**Hand-over after the visit: patrol robot for substations**

The customer is a specialist maker of inspection equipment that sells through dealers. It wants a wheeled outdoor robot that patrols electrical substations by itself, reads gauges and finds hot joints, so that nobody has to walk the yard at night. It expects to sell 100 a year. This is a premium product: reliability comes before price, but the price is still compared with rivals.

**Getting about**
- Paths are gravel and concrete, with 50 mm steps and slopes of 15 degrees, on which it must also park.
- It passes a 600 mm gate and turns round on a 1 m path.
- Barriers hang at 1.1 m; it must pass whatever way the head points.
- At least 60 mm of ground clearance, and 1 m/s on the flat.
- 50 kg, so that two people can load it into a van.

**Looking**
- It carries a thermal camera, a zoom camera, a lamp and a range finder, up to 2 kg with their electronics, all aimed together.
- Sight lines start at least 0.6 m above the ground.
- It looks in any direction without unwinding, turns half round within 4 s, and tilts from 25 degrees down to 80 up.

**Power**
- 48 V, 8 hours at an average of 100 W.
- It charges unattended at the customer's dock. This has two spring contacts, 76 mm apart and 168 mm above the ground, which reach 50 mm out of its face. The robot may arrive 20 mm off to the side and 10 mm off in height.

**Safety and weather**
- It works among staff. It must stop on touch, by hand and from a distance, with emergency stops to ISO 13850.
- Rain, dust, sun and frost; IP54 for the electronics.

**Service**
- Dealers have hand tools and no workshop. They must be able to change the battery, a wheel, a drive, electronics or an instrument without stripping the robot.

---

## What the yard asks of the robot

I add up about 57.7 kg, so the weight is 566 N.

- **Slope of 15 degrees:** 566 × sin 15 = 146 N, or 146 × 0.148 / 4 = 5.4 N m a wheel.
- **Step of 50 mm:** a quarter of the weight on a wheel of 148 radius has a lever of 111 mm: 141.5 × 0.111 = 15.7 N m.
- **Turning on the spot:** with friction of 0.8, each tyre is dragged sideways with up to 113 N.
- **Bumps:** I take 3 g on everything that is carried.

## Layout: what fits through a 600 mm gate

| Choice | Taken | Rejected, and why |
|---|---|---|
| Steering | four fixed, driven wheels | Swivelling wheels: a tyre of 296 × 94 sweeps a 310 circle, and two side by side need 620 |
| Head | a box on each side of a centre body, swinging past the neck | One box above the neck: even on a neck 25 lower, its half diagonal of 230 puts the axis at 858 and the top at 1,088, with 12 left under the barrier |
| Battery | from below | From the rear: the rear motors end 8 mm apart at the centre line and bar the way |
| Head's support | a mast on the hull | On the shell: 3 mm plastic would flex under the cameras |

The hull is 300 wide and runs between the wheels. The battery lies low between the front and rear motors, which leave 260; its tray takes 250. That sets the wheelbase at 320. The track is 412, so the robot is wider than it is long between its wheels, and turns readily.

## Wheels that scrub

The dragged tyres resist a turn with 4 × 113 × 0.16 = 72 N m. Each wheel must push 72 / (4 × 0.206) = 87 N, or 12.9 N m. The bought 48 V, 150 W gearmotors give 15 N m rated at 75 rpm, which is 1.16 m/s, and 35 peak.

The bearing housing reaches into the wheel, so that the tyre's middle lies 2 mm from the outer bearing's. What remains is the side force: 113 × 148 / 20 = 840 N on each 6004 bearing, against about 5 kN static.

Each motor's brake gives 0.3 × 40 = 12 N m at its wheel. The downhill pair alone holds 2 × 12 / 0.148 = 162 N, more than the 146 N needed.

There is no suspension. Pneumatic tyres take up small stones, and on rougher ground a wheel may lift.

## A head that swings past its own neck

The right box sets the section: zoom camera, lamp and range finder stacked take 168 of the 189 inside. Its video module sits at the rear and balances most of their weight; 0.33 N m is left.

Both axes use a 0.52 N m stepper, a single-start worm and a 60-tooth wheel.

| Axis | Needed | Available |
|---|---|---|
| Pan | about 0.3 kg m² to 60 deg/s in 0.25 s: 1.3 N m, plus wind and seals | 4 N m rated, 8 peak |
| Tilt | 0.33 N m for the right box's instruments, plus the rest of the boxes, wind and seals | 6 N m rated, 8 peak |

At a lead angle of 3.6 degrees the worm holds without a brake. The wheels sit on rings that slip at 12 to 18 N m, so a hand on a box cannot strip the teeth. Taper roller bearings, 25 × 47 × 15, run on both shafts. Both shafts are hollow for cables, and a slip ring allows endless pan.

The mast is a 60 × 3 tube. With 12 kg on top, 3 g gives 353 N. At the cable hole, 367 below the tilt axis, that is 130 N m on about 6,000 mm³: 22 MPa, or some 65 at the hole's edge. Four ribbed arms lead the load out to the hull's walls.

## Keeping water out of the hull

Lid, battery hatch and rear panel press 3 mm foam to 2 mm, and standoffs set that gap. Five sealed sockets are the only cable ways through the lid. The hull breathes through a membrane and drains through a one-way valve in the hatch.

The computer makes 25 W, so it sits outside the hull in a sealed case. A 25 m³/h fan in the neck blows filtered air over it: 25 / (1.2 × 1005 × 0.0069) = 3 K of warming at full flow; the filter takes part of that flow, so the real figure is to be tested.

## Pieces and processes at 100 a year

| Pieces | Material | Process, and what it asks |
|---|---|---|
| Shell, undertray | ABS | vacuum formed: 1.5 degrees of draft on the skirts, rounded edges, gaps for 1 mm of stray |
| Hull sheets and covers, trays, shell brackets | 5052 | laser cut, bent at a radius of one thickness; the hull is welded |
| Mast | 6061 | sawn tube and laser-cut plates, welded |
| Sensor boxes | 6063 | extruded, with screw ports and sled ribs in the profile |
| Head frame, covers, end plates, lidar bracket | 6061 | milled |
| Housings, hubs, tilt flanges, trim rings | 6061 | turned |
| Rims | 5052 | spun from 4 mm, then bead seats turned |
| Axles, worms | 42CrMo4 | turned |
| Pan and tilt shafts | 303 stainless | turned from hollow bar |
| Neck cover and its front, wedge cover, hub caps | PA12 | powder printed: inner bosses and hooks need no tool |
| Drawer runners | acetal | milled |
| Lid gaskets | EPDM foam | laser cut |

Bought: gearmotors, battery, lidar, computer, router, drivers, converters, safety relay, bearings, tyres, instruments and slip ring. Three circuit boards are our own.

## Stopping, seeing and docking

Two stop buttons at the tail and a radio stop act on a two-channel safety relay, which cuts the drives and applies the brakes. Both bumpers carry switch strips. Two more are bonded to the shell's flanks, 326 above the ground. They stand 268 − 255 = 13 past the wheels, so that a turning robot feels a leg before a tyre drags on it, and they act on the safety relay as the stop buttons do. A touch there therefore ends the patrol until somebody comes. While a flank strip stays pressed, the key can't release the brakes either, so the robot must be dragged off a trapped leg by its bumpers; whether one person can do that is to be tested. Straight sideways it takes 0.8 × 566 = 453 N, so a brake release that works with the strip pressed has to be worked out. All strips have little travel, so lidar and ultrasonic sensors first slow the robot to 0.1 m/s. The neck shades the lidar to the rear; two ultrasonic and two drop sensors watch there.

The charging plates are 60 × 26 each. They lie 34 ahead of the rear bumper's ends, and the dock's contacts reach over it.

## Cables

The drives' 48 V runs in single cores of 6 mm². The head's loom unplugs at the mast, then passes slip ring, pan shaft and tilt shaft. Cables to the drawers get loops, which the model leaves out, so that these come out still plugged.

## Building it and opening it again

Weld and coat the hull, bolt in the four drive units from outside, close the lid, and bolt on the mast. The shell is bonded to its brackets in a jig and lowered over the mast. Both electronics drawers slide in through the tail. Head, neck and wheels follow, and the battery comes last.

To change the battery, the tyres stand on 70 mm ramps; the pack is lowered and drawn out forward between them. Two catches carry it while its screws are out.

## Check against the brief

| Target | Verdict |
|---|---|
| 600 gate | met: 537 over the flank strips, but about 590 with the head in its worst pose, so the computer turns it ahead there |
| Turn on a 1 m path | met: 842 circle |
| Under 1.1 m, any head pose | met: 987 at worst |
| 60 clearance | met: 78 under the catch screws |
| 50 mm step | torque suffices; grip to be tested |
| 15 degrees, drive and park | met by calculation |
| 1 m/s | met: 1.16 |
| 50 kg | **missed: about 58**; 7.7 kg must come off, starting with the milled head and the wheels. Until then it drives into the van up a ramp of 15 degrees at most, and is not lifted |
| Instruments up to 2 kg | met: 1.56 |
| Sight lines at 0.6 m | met: 0.71 with the head level, 757 − 50 cos 25 − 208 sin 25 = 624 at the 25 degrees down that are asked, and 610 at the full 30; a mast 25 shorter would miss by 1 mm and by 15 |
| Any direction; half turn in 4 s | met by calculation: 3.3 s |
| Tilt −25 to +80 | met: −30 to +90 |
| 8 h at 100 W | not shown: 48 × 20 × 0.85 / 100 = 8.2 h leaves 2% on a guessed 0.85, and a pack aged to 80% gives 6.5 h; a larger one has to be worked out, and its weight saved elsewhere |
| Dock | plates at 168, 76 apart; at the limits 10 mm is left to the side and only 3 in height, so to be tested |
| Stop by hand and from a distance, ISO 13850 | provided; to be tested. The yellow ground that the standard wants behind the buttons isn't in the model yet |
| Stop on touch | front, rear and flanks; **missed** at the rear corners, which have no strip, and for a toe on the ground at a tyre. A rear bumper as wide as the tyres would run 4 behind them and catch stones, and a strip on the tail would cover the stop buttons, so a guard round the tyres has to be worked out. A turned head stands out (590 − 537) / 2 = 27 past the flank strips, so the computer turns it ahead whenever the robot slows for an obstacle |
| IP54, sun, frost | to be tested; the base board bars charging while the pack is cold, so unattended charging in frost needs a pack heater, which has yet to be designed |
| Service with hand tools | met, but the battery needs ramps and a wheel needs a jack; changing a converter, ahead of the front motors, and unplugging a front drive there are to be tested |
| Price | not costed |

Weak spots, none of which I accept:
- The boxes pass the neck by about 2 mm, so the head must be set carefully. Fingers can be crushed there, so this gap must grow to at least 25 mm. A slimmer neck has to be worked out: it may reach 93 − 25 = 68 from the pan axis, its rear edges reach 91, and its louvres, lugs and screws need new places. Over the lidar the mast's height leaves 757 − 229.5 − 500 = 27.5; 25 less would leave 2.5.
- Beyond about 20 degrees the uphill wheels carry too little to hold, and the robot creeps. Stronger brakes could tip it on its nose. Instead, the computer turns back when the inertial unit reads a lasting slope above 17 degrees. That leaves the 15 asked for open, and there the uphill pair need add only 566 × sin 17 − 162 = 3 N.
- The hub's keyway runs under the wheel seal and relies on sealant. Water that gets past it reaches the bearings, so a seal between hub and axle nut must be added.

The model that follows doesn't have the slimmer neck, the guard round the tyres or the savings in weight yet, nor the brake release, the larger pack, its heater, the hub's seal and the yellow ground behind the stop buttons. All of these hold up its release.

design.py (build123d, millimetres) builds the pieces and their assembly, and ends with product, the parts list, where each made piece names the folder of its shop programs. Its other words: bodies: what moves as one, the first standing still; joins: how the copies of a body hold; joints: a tree, each at 0 in the pose drawn; couples: gears, screws, belts and cables; rolls: how it runs on the floor; cables: drawn only; order: each copy with the way it comes from, and how far; show: about six seconds of the product at work; along: threaded on before the wire is fixed; yearly: how many are made in a year; spec: the ratings, loads, sizes and flows of such a product; drives: what moves each axis; tools: tool points with their payload. Part 1 of 6:

FILE: design.py
"""Four-wheel, skid-steered inspection robot with a pan-tilt sensor head. x: its left, y: its rear, z: up."""
import functools
import math

from build123d import *


# ---------------------------------------------------------------- axes
AXLE_Z, WHEELBASE = 148, 320
HEAD_Y, TILT_Z = -4, 757
TILT_RANGE = (-30, 90)

# ---------------------------------------------------------------- fits and stock
SLIP = 0.04  # comes off a spigot or a shaft
TIGHT, CUP_TIGHT = 0.01, 0.035  # interference of a ball bearing's ring, and of a taper bearing's cup in aluminium
SQUEEZE = 0.6  # of a rubber sleeve, on its diameter
EDGE = 0.5  # lead-in chamfer
SHEET, THIN = 3, 2  # 5052 sheet, bent at a radius of one thickness
GASKET, GASKET_GAP = 1, 0.85  # narrow gaskets of solid rubber
FOAM, FOAM_GAP = 3, 2  # wide gaskets of closed-cell EPDM; their covers land on standoffs
RING_CORD, RING_DEEP, RING_WIDE = 1.5, 1.15, 2.2  # O-rings and their grooves
PITCH = {3: 0.5, 4: 0.7, 5: 0.8, 6: 1}
CLEAR = {3: 3.4, 4: 4.5, 5: 5.5, 6: 6.6}
CAP_HEAD = {3: (5.5, 2.5), 4: (7, 3), 5: (8.5, 4), 6: (10, 5)}  # ISO 4762: head, key
BUTTON_HEAD = {3: (5.7, 1.65, 2), 4: (7.6, 2.2, 2.5), 5: (9.5, 2.75, 3)}  # ISO 7380: head, height, key
SUNK_HEAD = {3: (6.72, 2), 4: (8.96, 2.5), 5: (11.2, 3)}  # ISO 10642: head, key
HEX_HEAD = {3: (5.5, 2), 5: (8, 3.5)}  # ISO 4017: across flats, height
CLINCH = {3: (4.2, 6.3, 1.5), 4: (5.4, 7.9, 2), 5: (6.4, 8.7, 2), 6: (8.75, 11.05, 4.08)}  # hole, body, height
STANDOFF_D, STANDOFF_L = 4.2, 8  # M3, under the boards
SPACER_HOLE, SPACER_L = 7.1, SHEET + FOAM_GAP  # M4 standoffs, under the hull's covers
INSERT_D, INSERT_L, FAN_INSERT = 5, 8, (4, 6)
KEY, HUB_KEY, SHAFT_KEY = (5, 16, 3), (6, 20, 3.5), (5, 12, 3)  # DIN 6885: width, length, depth in the shaft; the hollow shafts take a small one, to spare their wall

# ---------------------------------------------------------------- shell
SHELL_WALL, TOOL_R = 3, 3  # the forming tool's edges are rounded
DRAFT = math.tan(math.radians(1.5))  # the skirts lean in to leave the tool
SKIRT_X, SKIRT_Z = 255, 259
BAND_X, BAND_Y, BAND_Z, BAND_TOP = 205, -337.5, 274, 331  # the upright band across the front
CORNER_Y, CORNER_Z = -287, 270
SHOULDER_X, SHOULDER_Y, SHOULDER_Z = 190, -196, 377
TAIL_Y, TAIL_BEVEL = 287, (267, 361)
DECK_X, DECK_Z, DECK_CREASE_Y, DECK_END_Y = 160, 434, -190, 194
BROW_X, BROW_Y = 139, -247
NOSE_X, NOSE_Y, NOSE_Z, NOSE_FOOT_X = 88, -301, 408, 99
LEDGE_Y, LEDGE_Z, LEDGE_CORNER = 240, 411, 20
ARCH_Z, WAIST_Z, CHIN_Z = 310, 293, 257
ARCH_Y = (-214, -109, -60, 47, 94, 198)
CHIN_X, CHIN_Y = 180, -320
NECK_HOLE = (100, -104, 25)  # width, front, rear
HULL_GAP, SHELL_GAP, SKIRT_GAP = 1.5, 1.5, 1  # formed parts stray by 1: gaps round the hull, at lidar and neck, and round the undertray
SONAR_X, SONAR_Z, SONAR_HOLE, SONAR_D, SONAR_RIM, SONAR_L = (-166, 0, 166), 303, 20, 15, 25, 15
DROP_X, DROP_SIZE, DROP_FRAME, DROP_SCREW_X, DROP_THREAD, DROP_HOLE = 92, (30, 18, 6), 1.5, 10, 5, 6
REAR_DROP_X = 120  # on the hull's rear bevel, looking down behind the wheels
DOME_Z, DOME_D, BEZEL_D, BEZEL_T, DOME_THREAD, DOME_HOLE, DOME_STEM = 371, 44, 60, 4, 20, 20.5, 14
WHIP_AT, ROD_AT, PROBE_Y = (136, 266), (71, 268), 255
WHIP_L, ROD_L, PROBE_L, STUD_D, STUD_L = 240, 96, 93, 10, 12
AERIALS = [(-WHIP_AT[0], WHIP_AT[1]), WHIP_AT, (-ROD_AT[0], ROD_AT[1]), ROD_AT, (0, PROBE_Y)]
DRAIN_X, DRAIN_Z, DRAIN_D = 200, 263, 6  # in the undertray's tail
NUT_PLATE, NUT_PLATE_PITCH = (20, 64, 8), 44
STAND_W, STAND_FOOT, STAND_WEB, STAND_FLANGE = 60, 10, 19, 44  # the shell's brackets: width, inward and outward of the screws, under the shoulder
# width, height, and the cut of the upper corners: both drawers come out through the tail, and the fan's air leaves under it
TAIL_NOTCH, TAIL_COVER, TAIL_NUT_Y = (304, 129, 26, 26), (344, 141, 26, 42), 63
TAIL_SCREWS = [(s * (TAIL_COVER[0] - NUT_PLATE[0]) / 2, TAIL_NUT_Y + k * NUT_PLATE_PITCH / 2) for s in (1, -1) for k in (-1, 1)]
REAR_SONARS_AT = [(s * 90, SONAR_Z - SKIRT_Z) for s in (1, -1)]  # in the tail's cover, where the neck shades the lidar
BUTTON_X, BUTTON_Z = 200, 330  # a stop button each side of that cover, inside the reach of the rear bumper

# ---------------------------------------------------------------- hull
HULL_X, HULL_FRONT, HULL_FLOOR, HULL_BEVEL = 150, -315, 93, 34
HULL_REAR, HULL_TOP = 260, ARCH_Z
WALL_TOP = HULL_TOP - SHEET
HULL_LINE = [(HULL_FRONT, WALL_TOP), (HULL_FRONT, HULL_FLOOR + HULL_BEVEL), (HULL_FRONT + HULL_BEVEL, HULL_FLOOR),
             (HULL_REAR - HULL_BEVEL, HULL_FLOOR), (HULL_REAR, HULL_FLOOR + HULL_BEVEL), (HULL_REAR, WALL_TOP)]
HULL_PLAN, HULL_MID = (2 * HULL_X, HULL_REAR - HULL_FRONT), (0, (HULL_REAR + HULL_FRONT) / 2)
COAMING_W, COAMING_EDGE = 22, 12  # the flat frame on the walls
EAR_W, EAR_L, EAR_Y, EAR_SCREW_X = 27, 68, (-162, 154), 167  # outward, under the wheel arches
EAR_SCREWS = [(s * EAR_SCREW_X, y + k * NUT_PLATE_PITCH / 2) for s in (1, -1) for y in EAR_Y for k in (-1, 1)]
TOP_T, TOP_SCREW_Y = SHEET, (-200, HEAD_Y - 10, 160)
PLATE_Z = HULL_TOP + FOAM_GAP
TOP_Z = PLATE_Z + TOP_T
TOP_SCREWS = [(s * (HULL_X - COAMING_EDGE), y) for s in (1, -1) for y in TOP_SCREW_Y] \
    + [(s * (HULL_X - COAMING_EDGE), y) for s in (1, 0, -1) for y in (HULL_FRONT + COAMING_EDGE, HULL_REAR - COAMING_EDGE)]
# The battery goes in from below. With the tyres on ramps 70 high it is let down onto a board, and drawn out forward between them
HATCH, HATCH_HOLE = (296, 304), (250, 258)
HATCH_SCREWS = [(s * 137, y) for s in (1, -1) for y in (-100, 0, 100)] + [(x, s * 141) for s in (1, -1) for x in (-100, 0, 100)]
HATCH_Z = HULL_FLOOR - FOAM_GAP - SHEET
CATCH, CATCH_AT, CATCH_REACH = (16, 29), [(50, 163), (-50, -163)], 21  # two turn catches carry the hatch while its screws are out
CATCH_DROP, CATCH_PIVOT, CATCH_SPRING = 6, (5, 6, 9, 4), (10, 0.5, 0.7)  # it hangs with its pads free; shoulder and head; wave washer and its gap
DRAIN_HOLE, HULL_VENT, HULL_VENT_Z = 10, (22, 9, 10), 55  # a one-way drain in the hatch; a vent (head, height, stem) high on the rear panel
GRIP, GRIP_RISE = (140, 20, 2), 6  # straps under the hatch
JACK_PAD, JACK_WEB, JACK_PADS = (30, 8), 3.5, [(s * 130, y) for s in (1, -1) for y in (-192, 200)]  # a jack goes under these to change a wheel
DECK_SOCKETS = {"supply": (-116, 110), "host": (-116, 145), "head": (116, 110), "shell": (116, 180), "stop": (116, 215)}  # the only ways through the lid
DECK_THREAD, DECK_SOCKET = 16, (22, 10, 14)  # flange, height, stem
WEDGE_X, WEDGE_Z, WEDGE_TOP, WEDGE_KNEE, WEDGE_BEVEL = 114, 131, (-325, 231), (-346, 184), 5
WEDGE_SCREWS = [(x, z) for x in (-95, 95) for z in (168, 200)]  # like all screws through the hull's walls, they go in with sealant
BUMPER_Z, BUMPER_BAR, BUMPER_BACK = 140, (8, 16), -347
# Each edge is the last guard, at creeping speed: lidar and sonars slow the robot to 0.1 m/s within 0.5 m of an obstacle.
BUMPER_STRAIGHT, BUMPER_R, BUMPER_SWEEP, BUMPER_TIP = 320, 150, 32, 16
STRIP_H, STRIP_T, STRIP_CAP, STRIP_SEAM = 21, 7, 6, (6, 1)  # the seam between rubber and carrier: place, size
FLANK_STRIP, FLANK_STRIP_Z, FLANK_LEAD_Y = (550, STRIP_H, BUMPER_BAR[0] + STRIP_T), 326, 225  # bonded to the shell over the wheels; the lead passes its wall
STAY_X, STAY_SIZE, STAY_PITCH, CABLE_BORE, SLEEVE_L = 90, (40, 20), 24, 8, 32  # bumper brackets
STAY_SCREWS = [s * STAY_X + k * STAY_PITCH / 2 for s in (1, -1) for k in (-1, 1)]
REAR_BUMPER_W, REAR_BUMPER_Y, REAR_BUMPER_Z = 380, 312, 118  # behind all else, and under the dock's contacts; the robot is lifted and towed by both bars
ARM_H, ARM_START, ARM_FLANGE, ARM_SCREW_Y, ARM_SCREW_X, REAR_LEAD_X = 24, 212, 40, (220, 238), (121, 138), 90  # its arms, and the place of its lead
PANEL_SIZE, PANEL_HOLE, PANEL_Z = (296, 174), (254, 142), 220  # rear panel: the electronics tray comes out here
PANEL_SCREWS = [(x, z) for x in (-137, -46, 46, 137) for z in (-79, 79)] + [(-137, 0), (137, 0)]
PANEL_Y = HULL_REAR + FOAM_GAP
CONTROL_X, CONTROL_Z, CONTROL_HOLE, CONTROL_THREAD = (-85, 0, 85), 8, 22.3, 22  # key switch, socket, isolator
CHARGE_BLOCK, CHARGE_Z, CHARGE_SCREW_X, CONTACT_THREAD = (170, 34, 25), -52, 78, 9.5  # its plates stand proud of the controls and the tail
CONTACT, CONTACT_X, CONTACT_PITCH = (60, 26, 4), 38, 40

# ---------------------------------------------------------------- battery and electronics
FLOOR_Z = HULL_FLOOR + SHEET
BATTERY, BLADES, BLADES_X = (240, 244, 112), (40, 12, 10), -66  # its blades meet their socket as the hatch goes up
CRADLE_LIP, CRADLE_PLAY, CRADLE_WINDOW, CRADLE_SCREWS = 20, 1, (180, 180), [(x, y) for x in (-105, 105) for y in (-60, 60)]
CRADLE_Z = HATCH_Z + SHEET
PAD, PAD_GAP, PAD_Y = (220, 24, 6), 4, 108  # the hatch's screws squeeze the pads
BATTERY_Z = CRADLE_Z + THIN + PAD_GAP
BEAM, BEAM_Y = (25, 10), PAD_Y
BEAM_Z = BATTERY_Z + BATTERY[2] + PAD_GAP + BEAM[1] / 2
DOCK, DOCK_PITCH, DOCK_THREAD, DOCK_LEADS, DOCK_LEAD_Z = (64, 24, 24), 52, 12.5, (-15, -5, 5, 15), 19  # the battery's socket, on the rear cross member
BLADES_Y, DOCK_Z = BEAM_Y - (BEAM[0] + DOCK[1]) / 2, BATTERY_Z + BATTERY[2] + 1
DOCK_SCREW_X = [BLADES_X + s * DOCK_PITCH / 2 for s in (-1, 1)]
RUNNER, RUNNER_SLOT, RUNNER_PLAY, RUNNER_LEDGE = (22, 12), 10, 0.3, 5  # two acetal runners carry each drawer: section, and depth, play and floor of the slot
RUNNER_SCREW_X, RUNNER_LANDING, THUMB_AT = 16, 14, (5, 6)  # the upper lip ends short, and a thumb screw in a brass insert clamps the drawer there
MOUNT_D, MOUNT_H, MOUNT_THREAD = 15, 10, 5
TRAY, DECK_TRAY, DECK_TRAY_Y, DECK_RUNNER_PITCH, TRAY_WEB = (244, 256), (184, 188), 162, 140, 22
MOUNT_X = TRAY[0] / 2 - RUNNER_SLOT + RUNNER_SCREW_X
MOUNTS = [(x, y) for y in (-BEAM_Y, BEAM_Y) for x in (-MOUNT_X, MOUNT_X)]
TRAY_Z, DECK_TRAY_Z = BEAM_Z + BEAM[1] / 2 + MOUNT_H + RUNNER_LEDGE, TOP_Z + RUNNER_LEDGE
TRAY_TOP, DECK_TRAY_TOP = TRAY_Z + THIN, DECK_TRAY_Z + THIN
# bought modules: size, pitch of the four M4 holes underneath, places
DRIVER = ((130, 76, 30), (110, 56), [(0, -89), (0, 89)])
CONTACTOR = ((56, 40, 26), (42, 26), [(-82, 22), (-82, -22)])
SAFETY_RELAY = ((45, 90, 30), (32, 76), [(-22, 0)])
RESISTOR = ((30, 50, 16), (18, 38), [(-92, -72)])
CHARGE_RELAY = ((40, 60, 22), (28, 46), [(-89, 73)])
CONVERTER = ((70, 70, 30), (54, 54), [(100, -240), (-100, -240)])
COMPUTER = ((130, 100, 34), (100, 80), [(-15, 120)])  # outside the sealed hull, in the fan's air on its way to the tail
ROUTER = ((110, 70, 28), (90, 50), [(-25, 207)])
INERTIAL = ((46, 40, 20), (34, 28), [(55, 232)])
RECEIVER = ((48, 36, 20), (36, 24), [(56, 191)])
TRAY_MODULES, DECK_MODULES = (DRIVER, CONTACTOR, SAFETY_RELAY, RESISTOR, CHARGE_RELAY), (COMPUTER, ROUTER, INERTIAL, RECEIVER)
SHELL_PLUG, SHELL_PLUG_AT, SHELL_PORTS = (30, 60, 18), (222, -60), [(x, y) for y in (21, 7, -7, -21) for x in (-7, 7)]
DRIVER_PLUGS, CONVERTER_PLUG = [(-50, 20), (50, 20), (50, -10)], (0, -20)
ROUTER_PLUGS, ROUTER_SMA = {"computer": (40, -20), "dome": (-40, -20)}, [(x, 22) for x in (-45, 45, -20, 20)]
COMPUTER_PLUGS = {"supply": (-55, -38), "RS-485": (-55, -10), "serial": (-55, 18), "speaker": (-22, 40), "fan": (22, 40),
                  "lidar": (55, -38), "router": (55, -14), "left box": (55, 10), "right box": (55, 34)}  # the last four are Ethernet
RELAY_PLUGS = {"plate +": (10, 20), "plate -": (-10, 20), "battery": (-10, -20), "socket": (10, -20), "coil": (10, 0), "taps": (-10, 0)}
CONTACTOR_PLUGS = {"in": (-19, 0), "out": (19, 0), "coil": (0, 10)}
SAFETY_PLUGS, RESISTOR_PLUGS = {"channel 1": (10, -34), "channel 2": (10, 10), "loop": (-10, 34)}, [(-7, 0), (7, 0)]
RECEIVER_PLUGS = {"right button": (-16, 0), "left button": (0, 0), "relay": (16, 0)}
BOARD_T = 1.6
FUSE_BOARD = ((150, 80), (140, 70), (0, 172))  # size, pitch of the holes, place; upright behind the rear panel
FUSE_CARRIER, FUSE_CARRIER_Y, FUSE_CARRIER_SCREWS = (154, 120, 28), 194, [(s * 55, 212) for s in (-1, 1)]  # width, height, foot
BASE_BOARD = ((106, 98), (96, 88), (56, 0))
HEAD_BOARD = ((120, 80), (110, 70), (0, 0))
FUSE_PLUGS = {"12 V in": (-58, 24), "12 V out": (-58, -28), "12 V": (-40, -28), "battery": (-18, 22), "drives": (-18, -22), "24 V": (30, -28), "taps": (58, 22), "sense": (56, -28)}
BASE_PLUGS = {"supply": (34, -41), "rear edge": (17, -43), "front edge": (6, -43), "key": (-10, -43), "CAN": (-31, -43),
              "computer": (-48, -24), "battery": (-48, -12), "sense": (-48, 12), "charge": (-47, 24), "shell": (48, 24), "drop 1": (48, 10), "drop 2": (48, -4),
              "coil 1": (-35.5, 43), "coil 2": (-21.5, 43), "channel 2": (-2.5, 43), "channel 1": (19, 43), "head": (35.5, 42)}
HEAD_PLUGS = {"right box": (-39, 33), "supply": (-21, 30), "data": (-2, 33), "left box": (19, 33), "tilt encoder": (39, 33),  # all lie flat, and open at an edge
              "pan encoder": (53, 0), "pan motor": (50, -19), "tilt motor": (-50, -18)}

# ---------------------------------------------------------------- wheel drive, z outward from the hull's side
GEAR_FRAME, GEAR_CORNER, GEAR_L, MOTOR_L, GEAR_FACE = 60, 79, 58, 84, -4
GEAR_SPIGOT, GEAR_PCD, GEAR_SHAFT, GEAR_SHAFT_END, GEAR_KEY_Z = 50, 70, 14, 21, 11
MOTOR_PLUG_Z = -105
HOUSING_SPIGOT, HOUSING_FLANGE, HOUSING_T, HOUSING_PCD, HOUSING_D, HOUSING_L, HOUSING_THROAT = 82, 108, 6, 96, 50, 72, 37
HOUSING_RING = 83
WHEEL_BEARING, WHEEL_BEARING_Z = (20, 42, 12), (28, 48)  # 6004
WHEEL_CLIP, CLIP_T, CLIP_GROOVE = 44.5, 1.75, 1.85  # DIN 472
WHEEL_SEAL, SEAL_T = (30, 42), 7
AXLE_SOCKET, AXLE_START, SOCKET_END, AXLE_THREAD, AXLE_END = 26, 1, 24, 17, 96
SOCKET_RELIEF = (19.5, 20, 23)  # diameter and ends of the groove that the blind keyway runs out into, with its chips
SPACER_D, SHIM_T = 26, 1
HUB_START = WHEEL_BEARING_Z[1] + WHEEL_BEARING[2] + SHIM_T
RIM_PLAY = 0.25  # of the hub's pilot in the rim
HUB_FLANGE, HUB_FACE, HUB_T, HUB_PILOT, HUB_END, HUB_PCD, HUB_KEY_Z = 76, 84, 9, 36, 89, 58, 74
AXLE_NUT = (17, 28, 5)  # KM3

# ---------------------------------------------------------------- wheel, z outward from the hull's side
TYRE_D, TYRE_W, TYRE_Z, TYRE_SHOULDER, TYRE_LIP = 2 * AXLE_Z, 94, 56, 272, 198
TREAD_COUNT, TREAD_W, TREAD_DEEP, TREAD_SWEEP = 36, 2, 2.5, 34
RIM_D, RIM_FLANGE, RIM_T, BEAD_W, BEAD_T = 165, 186, 3, 50, 7  # 6.5 inch bead seat
RIM_SHEET, RIM_WALL, RIM_SKIM = 4, 2, 0.5  # spun thick and then turned: the seats clean up even where the wall has thinned by 30 %
BEAD_SQUEEZE, BEAD_HEEL, HUMP, RIM_RING, RIM_RING_Z = 1.2, 2.5, (166.2, 4), 164, 3.7  # a hump keeps each bead on its seat; an O-ring seals rim to trim ring
RIM_FACE = HUB_FACE + RIM_T
RIM_DEEP, TRIM_BACK = RIM_FACE - TYRE_Z + BEAD_W / 2, TYRE_Z + BEAD_W / 2  # both beads seal on the rim's turned seats
VALVE_HOLE, VALVE_THREAD, VALVE_L = 11.3, 8, 26  # TR412, thread 8V1
ELBOW_R, ELBOW_L, ELBOW_HOLE = 49, 40, 20  # the valve is led out under the hub cap
TRIM_D, TRIM_LAND, TRIM_CROWN, TRIM_TOP, TRIM_LIP = 183, 3, 145, 104, 134
TRIM_BORE, TRIM_CATCH, TRIM_PCD, TRIM_THREAD = 116, 4, 136, 10.5
TRIM_POCKETS, TRIM_POCKET_ANGLE = [(143, 18, 9), (138, 10, 13)], 35  # pitch circle, width, depth
CAP_D, CAP_TOP, CAP_T = 124, 102, 2.5
CAP_BARB, CAP_ARM, CAP_NOTCH = 0.6, 1.2, (7, 6)

# ---------------------------------------------------------------- lidar
LIDAR_Y, LIDAR_D, LIDAR_H, LIDAR_WAIST, LIDAR_CAP, LIDAR_Z = -239, 103, 72, 94, 16, 428
LIDAR_SPINE, LIDAR_BEAD = 70, 1.5  # a bead frames its window
LIDAR_PIN_X, LIDAR_THREAD, LIDAR_SCREW_L = 40, 6.35, 19.05  # 1/4-20 and two pins
LIDAR_PIN_L, DIAMOND_D, DIAMOND_LAND, DIAMOND_FLANK = 12, 3.95, 1, 30  # the round pin places the lidar, the diamond pin only keeps it from turning
SEAT_Z, SEAT_TOP, SEAT_TAIL, SEAT_TAIL_END = 405, 450, 56, -141
SEAT_SCREWS, LIDAR_LEAD = [(x, y) for x in (-20, 20) for y in (-26, 26)], (0, 30, 10)
SEAT_THREAD, PIN_DEPTH, SEAT_STEP_Y, SEAT_POCKET = 11, 7, LIDAR_D / 2 + 10, (40, 12)
SEAT_HOLLOWS, TAIL_HOLLOW = (20, 19, 76, (22, 158, 202, 270, 338)), (44, 26, 18)  # from below: size, depth, circle, angles; and in its tail
POST_W, POST_L, POST_FOOT = 110, 80, 22
POST_SCREWS = [(x, y) for x in (-68, 68) for y in (-26, 26)]

# ---------------------------------------------------------------- mast, neck and collar
MAST_D, MAST_WALL, MAST_Y = 60, 3, HEAD_Y - 10
MAST_FOOT, MAST_FOOT_T, MAST_ARM, MAST_REACH, MAST_SPACER = 80, 4, 22, 86, (6.4, 12)  # four ribbed arms carry the head out to the hull's walls
RIB, RIB_LAND = (150, 80), 8  # reach and height
MAST_ENTRY, MAST_ENTRY_Z, MAST_EXIT, MAST_EXIT_Z, MAST_DRAIN = 16, 390, 24, 536, 5
HEAD_PLUG, HEAD_PLUG_Z, HEAD_PLUG_PITCH, HEAD_PLUG_WEB = (40, 20, 16), 490, 28, 10  # the head is unplugged here
MAST_CAP, MAST_CAP_T, MAST_CAP_PITCH, MAST_CAP_BORE, MAST_PIN_X = 74, 8, 58, 48, 32
NECK_X, NECK_WALL, NECK_TOP, LID_T, NECK_BEVEL, NECK_PLAY = 64, 3, 608, 8, 10, 0.7
# height; half width and y of the front face; y of the side's front and rear edges
NECK_ROWS = [(DECK_Z + SHELL_GAP, 45, -134, -112, 19), (525, 45, -68, -49, 48), (562, 51, -68, -54, 59), (NECK_TOP - NECK_PLAY, 54, -69, -58, 55)]
NECK_LUG_X, NECK_LUGS, NECK_SCREW_Z = 50, [(452, -88), (545, -45)], (455, 545)
LOUVRE, LOUVRE_Z, LOUVRE_STEP, LOUVRE_Y = (62, 8, 3.5), 554, 12.5, (-4, -4, -4, -4, -9, -14, -20, -27, -33)
FAN, FAN_PITCH, FAN_Y, FAN_Z, SHELF_T = (50, 15), 40, -77, 456, 7
BAFFLE_Z, BAFFLE_Y, SPEAKER_LEAD = 459, -49, (-42, 8)  # a floor across the neck: all air passes the filter, and goes down onto the computer
FILTER_T, FILTER_GAP, FILTER_SILL, GUARD_T, SADDLE_HOLE = 5, 5, 1.5, 1, 3.8
SPEAKER, SPEAKER_AT = (40, 5.5), (-4, 520)
COLLAR_Z = NECK_TOP + LID_T
COLLAR_D, COLLAR_H, COLLAR_EDGE, COLLAR_BOSS, COLLAR_BOSS_H = 125, 32, 3, 43, 5
SCALLOP_D, SCALLOP_DEEP, SCALLOP_ANGLE, FLUTE_D, FLUTE_DEEP, FLUTE_STEP = 20, 6, 23, 8, 1, 6
COLLAR_ROOM, COLLAR_ROOM_H, COLLAR_PCD, COLLAR_ANGLES, COLLAR_THREAD = 50, 16, 100, (30, 150, 210, 330), 14
COLLAR_RING, COLLAR_POCKET, COLLAR_POCKET_PCD, COLLAR_POCKET_ANGLES = 54, (20, 28), 86, (0, 60, 90, 120, 180, 240, 270, 300)
SLIP_RING, SLIP_FLANGE, SLIP_PCD, SLIP_ROTOR, SLIP_SEAL = (22, 36), (44, 2.5), 35, (8, 9), 24

# ---------------------------------------------------------------- centre body
BODY_X, BODY_Y, BODY_Z, BODY_TOP, BODY_WALL, BODY_FLOOR, BODY_R, BODY_INNER_R = 83, (-42, 49), 655, 796, 6, 10, 10, 5.5
COVER_T, COVER_WALL, COVER_R, COVER_SEAT, COVER_SIDE_Z, M3_THREAD = 15, 2.5, 8, 6, (675, 769), 8
COVER_SCREWS = [(x, z) for x in (-30, 30) for z in (BODY_Z + BODY_WALL / 2, BODY_TOP - BODY_WALL / 2)] \
    + [(s * (BODY_X - BODY_WALL / 2), z) for s in (-1, 1) for z in COVER_SIDE_Z]
HEAD_BEARING, HEAD_SEAL = (25, 47, 15), (35, 47)  # 32005
CONE_SPACER = (30, 3)  # at a cone's small end the cage allows a shoulder of 30, and needs 3 of room
CASE_D, CASE_FLANGE, CASE_FLANGE_T, CASE_PCD, CASE_THROAT = 54, 68, 4, 60, 42
CASE_RING, CASE_RING_Z = 51, 7
HEAD_SHIM = 0.5  # chosen at assembly from 0.1 to 1, for a light preload on the tilt's bearings
CASE_SEAT, CASE_LIP, CASE_SHOULDER = 8, 2, 6  # from the flange's outer face
CASE_L, CUP_SEAT, CUP_L = CASE_SEAT + 2 * HEAD_BEARING[2] + CASE_SHOULDER, 11, 26
SHAFT_BORE, SHAFT_PITCH, SHAFT_RELIEF, SHAFT_NUT, SHAFT_WAIST = 14, 1.5, 2.3, (25, 38, 7), 32  # KM5
CABLE_SLOT = (44, 12)
MODULE, TEETH, WORM_PD, BACKLASH, FLANK = 1, 60, 16, 0.06, math.tan(math.radians(20))
WHEEL_FACE, WHEEL_D, WHEEL_BORE = 10, 63, 36
CLUTCH_D, CLUTCH_ENDS, CLUTCH_SHOULDER = 34, (-9.5, 5.5), 39  # its ends from the wheel's middle
CLUTCH_STRIP, CLUTCH_PRESS = 0.4, 0.1  # a tolerance ring slips before the teeth are overloaded
WORM_LEAD = math.pi * MODULE
WORM_GAP = (MODULE * TEETH + WORM_PD) / 2
WORM_Z, WORM_L, WORM_NECK, WORM_SHOULDER, SET_SCREW_Z = 32, 24, 13, 11, 16  # z from the motor's face
WORM_BEARING, WORM_BEARING_Z = (8, 22, 7), (4, 53)  # 708 A
BRACKET_L, BRACKET_POST, BRACKET_LEG, BRACKET_BLEND, BRACKET_BASE, BRACKET_PLATE, BRACKET_THROAT = 64, 30, 20, 8.5, 10, 4, 18
BRACKET_SCREWS, BRACKET_HOLE, PILOT_DEPTH = [(x, z) for x in (-5, 5) for z in (8, 52)], 3.8, 2.5  # the wide holes set the mesh
WHEEL_ROOM, WHEEL_ROOM_Y = WHEEL_D + 2, -8
PRELOAD_THREAD, PRELOAD_BORE = 24, 18
STEPPER, STEPPER_L, STEPPER_PITCH, STEPPER_PILOT, STEPPER_SHAFT = 42, 44, 31, 22, (5, 24, 4.5)  # NEMA 17
ENCODER_RING, ENCODER_HUB, ENCODER_L, ENCODER_D, ENCODER_BORE, ENCODER_SPIGOT = 44, 32, 7, 53, 45, 3
PAN_BEARING_Z = (BODY_Z + CASE_SEAT + HEAD_BEARING[2], BODY_Z + CASE_L - HEAD_BEARING[2])  # the cups' thick ends, back to back on the case's shoulder
PAN_WORM_Z = BODY_Z + CASE_L + ENCODER_L - CLUTCH_ENDS[0]
PAN_NUT_Z = (COLLAR_Z + COLLAR_ROOM_H, PAN_WORM_Z + CLUTCH_ENDS[1])  # the upper nut sets the preload
PAN_SHOULDER_Z = COLLAR_Z + COLLAR_H + COLLAR_BOSS_H
PAN_KEY_Z = ((PAN_NUT_Z[0] + PAN_SHOULDER_Z) / 2 + 1, PAN_NUT_Z[1] - 8.5)
CUP_X = BODY_X + CASE_FLANGE_T
TILT_BEARING_X = CUP_X - CUP_SEAT - HEAD_BEARING[2]
TILT_WORM_X = HEAD_SHIM + CLUTCH_ENDS[1] - TILT_BEARING_X
BRACKET_FEET = (PAN_WORM_Z - BODY_Z - BODY_FLOOR, TILT_WORM_X + BODY_X - BODY_WALL)  # from the worm to the floor, and to the right wall
DRIVE_TUBE, DRIVE_FLATS, DRIVE_Z, DRIVE_SCREW_Z = (8, 12), (10, 4), (619, 732.5), 621.5  # turns the slip ring's rotor
CARRIER_W, CARRIER_Y, CARRIER_TOP, CARRIER_FOOT, CARRIER_GAP = 122, -35, 755, (22, 36), 88
CARRIER_SCREWS, FORK, FORK_Z = [(s * 50, y) for s in (-1, 1) for y in (-22, -8)], (24, 8), 730
HEAD_BOARD_Z = 713
TILT_FLANGE, TILT_FLANGE_T, TILT_SPIGOT, TILT_NUT_ROOM, TILT_NUT_X, TILT_KEY_X, DOWEL_D, DOWEL_R = 78, 5, 56, 46, 94, 85.5, 4, 31.5
FLANGE_RING, FLANGE_DOWEL, DOWEL_DEEP = 70, 5, 3  # the dowel stands inside the seal, in a blind hole
CLAMP_D, CLAMP_T, CLAMP_LUG, CLAMP_GAP, CLAMP_SCREW_Y = 68, 10, (24, 37.5), 2, 33  # two halves close on the spigot's 45 degree flank, and draw the box onto the seal
VEE_ROOT, VEE_Z, VEE_PLAY = 51, 7, 0.5
STOP_PIN, STOP_PIN_R, STOP_SCREW, STOP_X, STOP_Y, STOP_BEYOND = (8, 16), 8, (6, 35), (30, 42), 21, 3  # hard stops, 3 degrees past the tilt's range

# ---------------------------------------------------------------- sensor boxes; x outward, z along the box
BOX_X, BOX_W, BOX_H, BOX_L, BOX_WALL, BOX_R, PLATE_T = 139, 92, 194, 416, 2.5, 4, 6
TUBE_L = BOX_L - 2 * (PLATE_T + GASKET_GAP)
BOX_SCREWS = [(s * (BOX_W / 2 - BOX_R), y) for s in (-1, 1) for y in (-BOX_H / 2 + BOX_R, -42, 42, BOX_H / 2 - BOX_R)]
NOTCH_W, NOTCH_DEEP, VENT_D = 7, 3, 8
CAMERA_WINDOW, LAMP_WINDOW, THERMAL_WINDOW, RANGE_WINDOW = (-50, 56), (26, 53), (0, 43), (75, 40, 21)  # height above the axis, size
GLASS_T, GLASS_LAP, GLASS_LIP = 3, 2, 1
REAR_POCKET = (60, 176, 3.5)
SLED_X, SLED_PLAY, SLED_TAB, SLED_RIB, SLED_SCREW = 27, 0.8, (15, 64), (2, 6), (37, 20)
CARD_LOCK, CARD_LOCK_LIFT, CARD_LOCK_END, CARD_LOCK_Z = (5.7, 96), 0.7, 20, 194  # a wedge lock at each edge presses the sled's front on its ribs
SLED_WINDOWS, FRONT_POCKET = [((160, 160), 10), ((100, 70), -130)], (60, 56, 3.5, 60)  # size and place
# instruments: height and length, height above the axis, z of the front
CAMERA = ((60, 95), CAMERA_WINDOW[0], 188)
LAMP = ((54, 60), LAMP_WINDOW[0], 188)
RANGER = ((26, 70), RANGE_WINDOW[0], 188)
THERMAL = ((54, 80), THERMAL_WINDOW[0], 188)
SERVER = ((130, 100), 0, -80)
INSTRUMENT_INSET, SERVER_PLUGS = 8, (-50, -26, 26, 50)


# ================================================================ helpers
BASE = (Align.CENTER, Align.CENTER, Align.MIN)
HUNG = (Align.CENTER, Align.CENTER, Align.MAX)
CUT = Mode.SUBTRACT
X, Y, Z = Vector(1, 0, 0), Vector(0, 1, 0), Vector(0, 0, 1)


def at(origin, z=Z, x=None):
    """A place: its origin, and where its z and x point."""
    z = Vector(z).normalized()
    return Plane(Vector(origin), x_dir=x or (Y if abs(z.X) > 0.9 else X), z_dir=z).location


def circle(pcd, count, start=0):
    return [(pcd / 2 * math.cos(a), pcd / 2 * math.sin(a)) for a in (math.radians(start + k * 360 / count) for k in range(count))]


def corners(pitch, centre=(0, 0)):
    return [(centre[0] + i * pitch[0] / 2, centre[1] + j * pitch[1] / 2) for i in (-1, 1) for j in (-1, 1)]


def on(points, z, way=Z):
    """Places at the points (x, y) of one level."""
    return [at((x, y, z), way) for x, y in points]


def half_section(points):
    """The sketch of a turned piece, from corners (diameter, z) or (diameter, z, chamfer)."""
    flat = [Vector(p[0] / 2, p[1]) for p in points]
    outline = []
    for k, (p, corner) in enumerate(zip(points, flat)):
        ways = [(flat[(k + s) % len(flat)] - corner).normalized() for s in (-1, 1)]
        outline += [corner + way * p[2] for way in ways] if len(p) > 2 else [corner]
    with BuildSketch(Plane.XZ) as section:
        with BuildLine():
            Polyline(*outline, close=True)
        make_face()
    return section.sketch


def turned(*points, mode=Mode.ADD):
    revolve(half_section(points), Axis.Z, mode=mode)


def drill(places, d, depth):
    """Holes that go down the z of each place."""
    with Locations(*places):
        Cylinder(d / 2, depth, align=HUNG, mode=CUT)


def tap(places, d, depth):
    """Blind threads, with the core drilled three pitches deeper."""
    drill(places, d, depth)
    drill(places, d - PITCH[d], depth + 3 * PITCH[d])


def sink(places, d, depth):
    """Clearance holes for ISO 10642 screws."""
    with Locations(*places):
        CounterSinkHole(CLEAR[d] / 2, SUNK_HEAD[d][0] / 2, depth, 90)


def ring_groove(bore):
    """Inner and outer diameter of the face groove for an O-ring."""
    return bore - 0.4, bore - 0.4 + 2 * RING_WIDE


def face_groove(bore, way=1):
    """An O-ring's groove in the face z = 0."""
    inner, outer = ring_groove(bore)
    turned((inner, 0), (outer, 0), (outer, way * RING_DEEP), (inner, way * RING_DEEP), mode=CUT)


def key_seat(key, d, z, way=X):
    """The seat of a parallel key in a shaft along z."""
    with BuildSketch(Plane(way * (d / 2 - key[2]) + Z * z, x_dir=Z, z_dir=way)) as seat:
        SlotOverall(key[1], key[0])
    extrude(seat.sketch, key[0], mode=CUT)


def keyway_top(key, d):
    return d / 2 - key[2] + key[0] + 0.3


def keyway(key, d, z0, z1):
    """A broached keyway toward x in a bore along z."""
    with Locations((0, 0, z0)):
        Box(keyway_top(key, d), key[0], z1 - z0, align=(Align.MIN, Align.CENTER, Align.MIN), mode=CUT)


def bent(plane, line, t, side=Side.LEFT):
    """The section of a bent sheet: its face runs through the corners of line, the metal lies to one side."""
    with BuildSketch(plane) as section:
        with BuildLine():
            ways = [(Vector(b) - Vector(a)).normalized() for a, b in zip(line, line[1:])]
            sign = 1 if side == Side.LEFT else -1
            normals = [Vector(-w.Y, w.X) * sign for w in ways]
            mitres = [normals[0], *((a + b) / (1 + a.dot(b)) for a, b in zip(normals, normals[1:])), normals[-1]]
            back = [Vector(p) + m * t for p, m in zip(line, mitres)]
            Polyline(*line, *back[::-1], close=True)
        make_face()
        for k, (a, b) in enumerate(zip(ways, ways[1:]), 1):
            inside, outside = (back[k], Vector(line[k]))[::1 if a.cross(b).Z * sign > 0 else -1]
            fillet(section.vertices().sort_by_distance(inside)[0], t)
            fillet(section.vertices().sort_by_distance(outside)[0], 2 * t)
    return section.sketch


def hexagon(across, z0, z1, mode=Mode.ADD):
    with BuildSketch(Plane.XY.offset(z0)) as six:
        RegularPolygon(across / 2, 6, major_radius=False)
    extrude(six.sketch, z1 - z0, mode=mode)


def plate(size, radius, t, z=0, mode=Mode.ADD, centre=(0, 0)):
    with BuildSketch(Plane.XY.offset(z)) as outline:
        with Locations(centre):
            RectangleRounded(*size, radius)
    extrude(outline.sketch, t, mode=mode)


def facet(a, b, c):
    """The plane through three corners of the shell, facing outward."""
    a, b, c = Vector(a), Vector(b), Vector(c)
    normal = (b - a).cross(c - a).normalized()
    return Plane(a, z_dir=normal if normal.dot(a - Vector(0, 0, BAND_TOP + 10)) > 0 else -normal)


def across(a, b):
    """A facet from side to side, through two points (y, z)."""
    return facet((0, *a), (0, *b), (1, *b))


# ================================================================ shell
BAND_TOP_Y = BAND_Y + (BAND_TOP - BAND_Z) * DRAFT
FRONT_FACET = across((BAND_Y, BAND_Z), (BAND_TOP_Y, BAND_TOP))
REAR_FACET = across((TAIL_Y, SKIRT_Z), (TAIL_Y - DRAFT, SKIRT_Z + 1))
SKIRT_FACET = facet((SKIRT_X, 0, SKIRT_Z), (SKIRT_X, 1, SKIRT_Z), (SKIRT_X - DRAFT, 0, SKIRT_Z + 1))
CORNER_FACET = facet((BAND_X, BAND_Y, BAND_Z), (SKIRT_X, CORNER_Y, CORNER_Z), (BAND_X - DRAFT, BAND_Y + DRAFT / 2, BAND_Z + 1))
NOSE_FACET = across((BAND_TOP_Y, BAND_TOP), (NOSE_Y, NOSE_Z))
LOWER_FACETS = [FRONT_FACET, REAR_FACET, SKIRT_FACET, CORNER_FACET, across((BAND_TOP_Y, BAND_TOP), (SHOULDER_Y, SHOULDER_Z)),
                across((0, SHOULDER_Z), (1, SHOULDER_Z)), across((TAIL_BEVEL[0], SHOULDER_Z), (TAIL_Y, TAIL_BEVEL[1]))]
FLANK_FACET = facet((SHOULDER_X, 0, SHOULDER_Z), (SHOULDER_X, 1, SHOULDER_Z), (DECK_X, 0, DECK_Z))
HAUNCH_FACET = facet((SHOULDER_X, TAIL_BEVEL[0], SHOULDER_Z), (SHOULDER_X - LEDGE_CORNER, TAIL_BEVEL[0] + LEDGE_CORNER, SHOULDER_Z),
                     (SHOULDER_X - LEDGE_CORNER, TAIL_BEVEL[0], LEDGE_Z))
DECK_FACETS = [across((0, DECK_Z), (1, DECK_Z)), FLANK_FACET, NOSE_FACET, FRONT_FACET, across((NOSE_Y, NOSE_Z), (BROW_Y, DECK_Z)),
               facet((SHOULDER_X, SHOULDER_Y, SHOULDER_Z), (DECK_X, DECK_CREASE_Y, DECK_Z), (BROW_X, BROW_Y, DECK_Z)),
               facet((BROW_X, BROW_Y, DECK_Z), (NOSE_X, NOSE_Y, NOSE_Z), (NOSE_FOOT_X, BAND_TOP_Y, BAND_TOP)),
               across((DECK_END_Y, DECK_Z), (LEDGE_Y, LEDGE_Z)), REAR_FACET, HAUNCH_FACET]
LEDGE_FACETS = [across((0, LEDGE_Z), (1, LEDGE_Z)), FLANK_FACET, REAR_FACET, HAUNCH_FACET, Plane((0, DECK_END_Y, 0), z_dir=-Y)]
ARCH_LINE = [(CORNER_Y, CORNER_Z), (ARCH_Y[0], ARCH_Z), (ARCH_Y[1], ARCH_Z), (ARCH_Y[2], WAIST_Z), (ARCH_Y[3], WAIST_Z),
             (ARCH_Y[4], ARCH_Z), (ARCH_Y[5], ARCH_Z), (TAIL_Y - SHELL_WALL - 1, SKIRT_Z)]
INNER_BAND_Y = BAND_Y + SHELL_WALL
RIM_LINE = [(BAND_Y - 10, BAND_Z), (INNER_BAND_Y + 1, BAND_Z), *ARCH_LINE, (TAIL_Y + 10, SKIRT_Z)]
CHIN_FACET = across((INNER_BAND_Y, BAND_Z), (CHIN_Y, CHIN_Z))
JOWL_FACET = facet((BAND_X - 1, INNER_BAND_Y, BAND_Z), (SKIRT_X - SHELL_WALL, CORNER_Y + 1, CORNER_Z), (CHIN_X, CHIN_Y, CHIN_Z))


def on_facet(plane, x, z):
    """The place at x and z on a facet that runs from side to side."""
    y = plane.origin.Y - (z - plane.origin.Z) * plane.z_dir.Z / plane.z_dir.Y
    return at((x, y, z), plane.z_dir)


FRONT_SONARS = [on_facet(FRONT_FACET, x, SONAR_Z) for x in SONAR_X]
DOME = on_facet(NOSE_FACET, 0, DOME_Z)
TAIL, BUTTONS = on_facet(REAR_FACET, 0, SKIRT_Z) * Rot(0, 0, 180), [on_facet(REAR_FACET, s * BUTTON_X, BUTTON_Z) for s in (1, -1)]
REAR_SONARS = [TAIL * Pos(x, y, SHELL_WALL) for x, y in REAR_SONARS_AT]
FLANKS = [at((s * (SKIRT_X - (FLANK_STRIP_Z - SKIRT_Z) * DRAFT), 0, FLANK_STRIP_Z), (s * SKIRT_FACET.z_dir.X, 0, SKIRT_FACET.z_dir.Z)) for s in (1, -1)]
FRONT_DROPS = [on_facet(CHIN_FACET, s * DROP_X, (BAND_Z + CHIN_Z) / 2) for s in (1, -1)]
DRAINS = [on_facet(across(*ARCH_LINE[-2:]), s * DRAIN_X, DRAIN_Z) * Rot(180, 0, 0) for s in (1, -1)]


def cut_block(facets, bottom):
    """A block trimmed to the inside of these facets and their mirror images."""
    with BuildPart() as block:
        with Locations((0, 0, bottom)):
            Box(700, 800, 300, align=BASE)
        for plane in facets:
            for s in (1, -1) if abs(plane.z_dir.X) > 1e-6 else (1,):
                flip = lambda v: Vector(s * v.X, v.Y, v.Z)
                split(bisect_by=Plane(flip(plane.origin), z_dir=flip(plane.z_dir)).offset(-SHELL_WALL - TOOL_R), keep=Keep.BOTTOM)
    return block.part


@functools.cache
def shell_body(wall=0):
    """The inside of the shell, which is also its forming tool, or with a wall its outside."""
    with BuildPart() as room:
        add(cut_block(LOWER_FACETS, SKIRT_Z - 15))
        add(cut_block(DECK_FACETS, BAND_TOP - 10))
        add(cut_block(LEDGE_FACETS, BAND_TOP))
        offset(amount=TOOL_R + wall, kind=Kind.ARC)
    return room.part


def seat_outline(play=0):
    """The lidar bracket from above, about the lidar's axis."""
    with BuildSketch() as outline:
        Circle(LIDAR_D / 2 + play)
        Rectangle(SEAT_TAIL + 2 * play, SEAT_TAIL_END - LIDAR_Y + play, align=(Align.CENTER, Align.MIN))
        fillet(outline.vertices().group_by(Axis.Y)[-1], 3 + play)
        fillet([v for v in outline.vertices() if abs(v.Y - math.sqrt((LIDAR_D / 2 + play) ** 2 - (SEAT_TAIL / 2 + play) ** 2)) < 0.01], 10 - play)
    return outline.sketch


def tail_outline(size, below=0):
    width, height, cut_x, cut_y = size
    left = [(width / 2, -below), (width / 2, height - cut_y), (width / 2 - cut_x, height)]
    with BuildSketch() as outline:
        Polygon(*left, *[(-x, y) for x, y in left[::-1]], align=None)
        fillet(outline.vertices(), 6)
    return outline.sketch

def make_shell():
    with BuildPart() as shell:
        add(shell_body(SHELL_WALL))
        add(shell_body(), mode=CUT)
        with BuildSketch(Plane.YZ):  # wheel arches
            Polygon(*RIM_LINE, (RIM_LINE[-1][0], 0), (RIM_LINE[0][0], 0), align=None)
        extrude(amount=SKIRT_X + 10, both=True, mode=CUT)
        extrude(Pos(0, LIDAR_Y, DECK_Z + 1) * seat_outline(SHELL_GAP), SEAT_Z - DECK_Z - 1, mode=CUT)
        plate((NECK_HOLE[0], NECK_HOLE[2] - NECK_HOLE[1]), 6, -10, DECK_Z + 1, CUT, (0, (NECK_HOLE[1] + NECK_HOLE[2]) / 2))
        drill(on(AERIALS, LEDGE_Z + 1), STUD_D + 0.5, SHELL_WALL + 2)
        drill([p * Pos(0, 0, 1) for p in FRONT_SONARS], SONAR_HOLE, SHELL_WALL + 2)
        drill([DOME * Pos(0, 0, 1)], DOME_HOLE, SHELL_WALL + 2)
        drill([p * Pos(0, 0, 1) for p in BUTTONS], CONTROL_HOLE, SHELL_WALL + 2)
        drill([p * Pos(FLANK_LEAD_Y, 0, 1) for p in FLANKS], CABLE_BORE, SHELL_WALL + 2)
        drill([TAIL * Pos(x, y, 1) for x, y in TAIL_SCREWS], CLEAR[5], SHELL_WALL + 2)
        extrude(TAIL * tail_outline(TAIL_NOTCH, 8), SHELL_WALL + 2, both=True, mode=CUT)
    return shell.part


def beyond(a, b, z):
    """Where the line from a through b reaches the height z."""
    return a[0] + (b[0] - a[0]) * (z - a[1]) / (b[1] - a[1]), z


UNDER_LINE = [(BAND_Y - 30, CHIN_Z), beyond(*ARCH_LINE[1::-1], CHIN_Z), *ARCH_LINE[1:-1], beyond(*ARCH_LINE[-2:], SKIRT_Z - 12)]


def under_block(inset):
    """All that lies above the undertray's lower face, or above its upper face."""
    with BuildPart() as block:
        with BuildSketch(Plane.YZ):
            Polygon(*UNDER_LINE, (UNDER_LINE[-1][0], ARCH_Z + 42), (UNDER_LINE[0][0], ARCH_Z + 42), align=None)
            if inset:
                offset(amount=-inset, kind=Kind.INTERSECTION)
        extrude(amount=SKIRT_X + 15, dir=X)
        for plane in (CHIN_FACET, JOWL_FACET):
            split(bisect_by=plane.offset(-inset), keep=Keep.BOTTOM)
        mirror(about=Plane.YZ)
    return block.part


def undertray_outline():
    """Its edge follows the inside of the leaning skirt, with a gap that drains."""
    inside = lambda z: SHELL_WALL + SKIRT_GAP + (z + 1.2 * SHELL_WALL - SKIRT_Z) * DRAFT
    front = BAND_Y + SHELL_WALL + SKIRT_GAP
    left = [(BAND_X - 2, front), (SKIRT_X - inside(CORNER_Z), CORNER_Y + 2), *((SKIRT_X - inside(z), y) for y, z in ARCH_LINE[1:-1]),
            (SKIRT_X - inside(SKIRT_Z), TAIL_Y - inside(SKIRT_Z))]
    return left + [(-x, y) for x, y in left[::-1]]


UNDERTRAY_ENDS = (HULL_FRONT - HULL_GAP, TAIL_Y + 2)  # the gap round the hull drains the shell; behind the hull it is open
UNDERTRAY_HOLE = ((HULL_PLAN[0] + 2 * HULL_GAP, UNDERTRAY_ENDS[1] - UNDERTRAY_ENDS[0]), 3, (0, sum(UNDERTRAY_ENDS) / 2))


def drop_screws(sensors):
    return [p * Pos(s * DROP_SCREW_X, 0) for p in sensors for s in (1, -1)]


def make_undertray():
    with BuildPart() as tray:
        add(under_block(0))
        add(under_block(SHELL_WALL), mode=CUT)
        with BuildSketch() as edge:
            Polygon(*undertray_outline(), align=None)
            fillet(edge.vertices().filter_by(lambda v: not ARCH_Y[0] <= round(v.Y) <= ARCH_Y[-1]), TOOL_R + 1)
        extrude(amount=ARCH_Z + SHELL_WALL + 1, dir=Z, mode=Mode.INTERSECT)
        plate(UNDERTRAY_HOLE[0], UNDERTRAY_HOLE[1], DECK_Z, 0, CUT, UNDERTRAY_HOLE[2])
        drill(on(EAR_SCREWS, ARCH_Z + SHELL_WALL), CLEAR[5], SHELL_WALL)
        drill(FRONT_DROPS, DROP_HOLE, SHELL_WALL)
        drill(DRAINS, DRAIN_D, SHELL_WALL)
        drill(drop_screws(FRONT_DROPS), CLEAR[3], SHELL_WALL)
    return tray.part


def make_nut_plate():
    with BuildPart() as bar:
        Box(*NUT_PLATE, align=BASE)
        drill(on([(0, s * NUT_PLATE_PITCH / 2) for s in (-1, 1)], NUT_PLATE[2]), 5, NUT_PLATE[2])
    return bar.part


def make_shell_bracket():
    """Bonded under the shell's shoulder in a jig, which sets the shell's height; its foot is screwed to an ear of the hull."""
    top = SHOULDER_Z - ARCH_Z - 2 * SHELL_WALL - THIN
    with BuildPart() as bracket:
        extrude(bent(Plane.XZ, [(-STAND_FOOT, 0), (STAND_WEB, 0), (STAND_WEB, top), (STAND_WEB + STAND_FLANGE, top)], THIN), STAND_W / 2, both=True)
        drill(on([(0, s * NUT_PLATE_PITCH / 2) for s in (-1, 1)], THIN), CLINCH[5][0], THIN)
    return bracket.part


def make_tail_cover():
    with BuildPart() as cover:
        extrude(tail_outline(TAIL_COVER), SHELL_WALL, dir=Z)
        drill(on(TAIL_SCREWS, SHELL_WALL), CLEAR[5], SHELL_WALL)
        drill(on(REAR_SONARS_AT, SHELL_WALL), SONAR_HOLE, SHELL_WALL)
    return cover.part


def make_dome_bezel():
    with BuildPart() as bezel:
        turned((DOME_HOLE, 0), (BEZEL_D, 0), (BEZEL_D, BEZEL_T - 2), (BEZEL_D - 8, BEZEL_T), (DOME_D + 0.5, BEZEL_T),
               (DOME_D + 0.5, BEZEL_T - 2), (DOME_HOLE, BEZEL_T - 2))
    return bezel.part


def make_dome_camera():
    with BuildPart() as camera:
        with Locations((0, 0, BEZEL_T - 2)):
            Sphere(DOME_D / 2, arc_size1=0, align=BASE)
            Cylinder(DOME_THREAD / 2, DOME_STEM, align=HUNG)
    return camera.part


def make_sonar_sleeve():
    with BuildPart() as sleeve:
        turned((SONAR_D, -8), (SONAR_HOLE - 1, -8), (SONAR_HOLE + 2, -SHELL_WALL - 1.5), (SONAR_HOLE + 2, -SHELL_WALL - 0.5),  # the bead snaps in behind the wall
               (SONAR_HOLE + SQUEEZE, -SHELL_WALL - 0.5), (SONAR_HOLE + SQUEEZE, 0), (SONAR_RIM, 0), (SONAR_RIM, 2, 1), (SONAR_D, 2, EDGE))
    return sleeve.part


def make_sonar():
    with BuildPart() as sonar:
        turned((0, 2 - SONAR_L), (SONAR_D, 2 - SONAR_L, EDGE), (SONAR_D, 2, EDGE), (0, 2))
    return sonar.part


def make_drop_sensor():
    with BuildPart() as sensor:
        plate(DROP_SIZE[:2], 4, DROP_SIZE[2])
        chamfer(sensor.edges().group_by(Axis.Z)[-1], 1)
        window = (DROP_SIZE[0] - 3 * DROP_FRAME) / 2, DROP_SIZE[1] - 2 * DROP_FRAME
        for s in (-1, 1):  # emitter and receiver
            plate(window, 2.5, -0.5, DROP_SIZE[2], CUT, (s * (window[0] + DROP_FRAME) / 2, 0))
        drill(on([(s * DROP_SCREW_X, 0) for s in (-1, 1)], 0, -Z), 3, DROP_THREAD)
    return sensor.part


def make_sensor_gasket():
    with BuildPart() as gasket:
        plate(DROP_SIZE[:2], 4, GASKET)
        drill(on([(0, 0)], GASKET), DROP_HOLE, GASKET)
        drill(on([(s * DROP_SCREW_X, 0) for s in (-1, 1)], GASKET), CLEAR[3], GASKET)
    return gasket.part


def make_whip():
    coils = [(d, z) for start in (86, 156) for d, z in ((2.5, start), (6, start), (6, start + 15), (2.5, start + 15))]
    with BuildPart() as whip:
        turned((0, -STUD_L), (STUD_D, -STUD_L), (STUD_D, 0), (32, 0), (32, 3), (17, 41), (8, 41), (8, 60), (2.5, 60), *coils, (2.5, WHIP_L), (0, WHIP_L))
    return whip.part


def make_rod_antenna():
    with BuildPart() as rod:
        turned((0, -STUD_L), (STUD_D, -STUD_L), (STUD_D, 0), (14.5, 0), (14.5, 35), (13, 36), (13, ROD_L, 1.5), (0, ROD_L))
    return rod.part
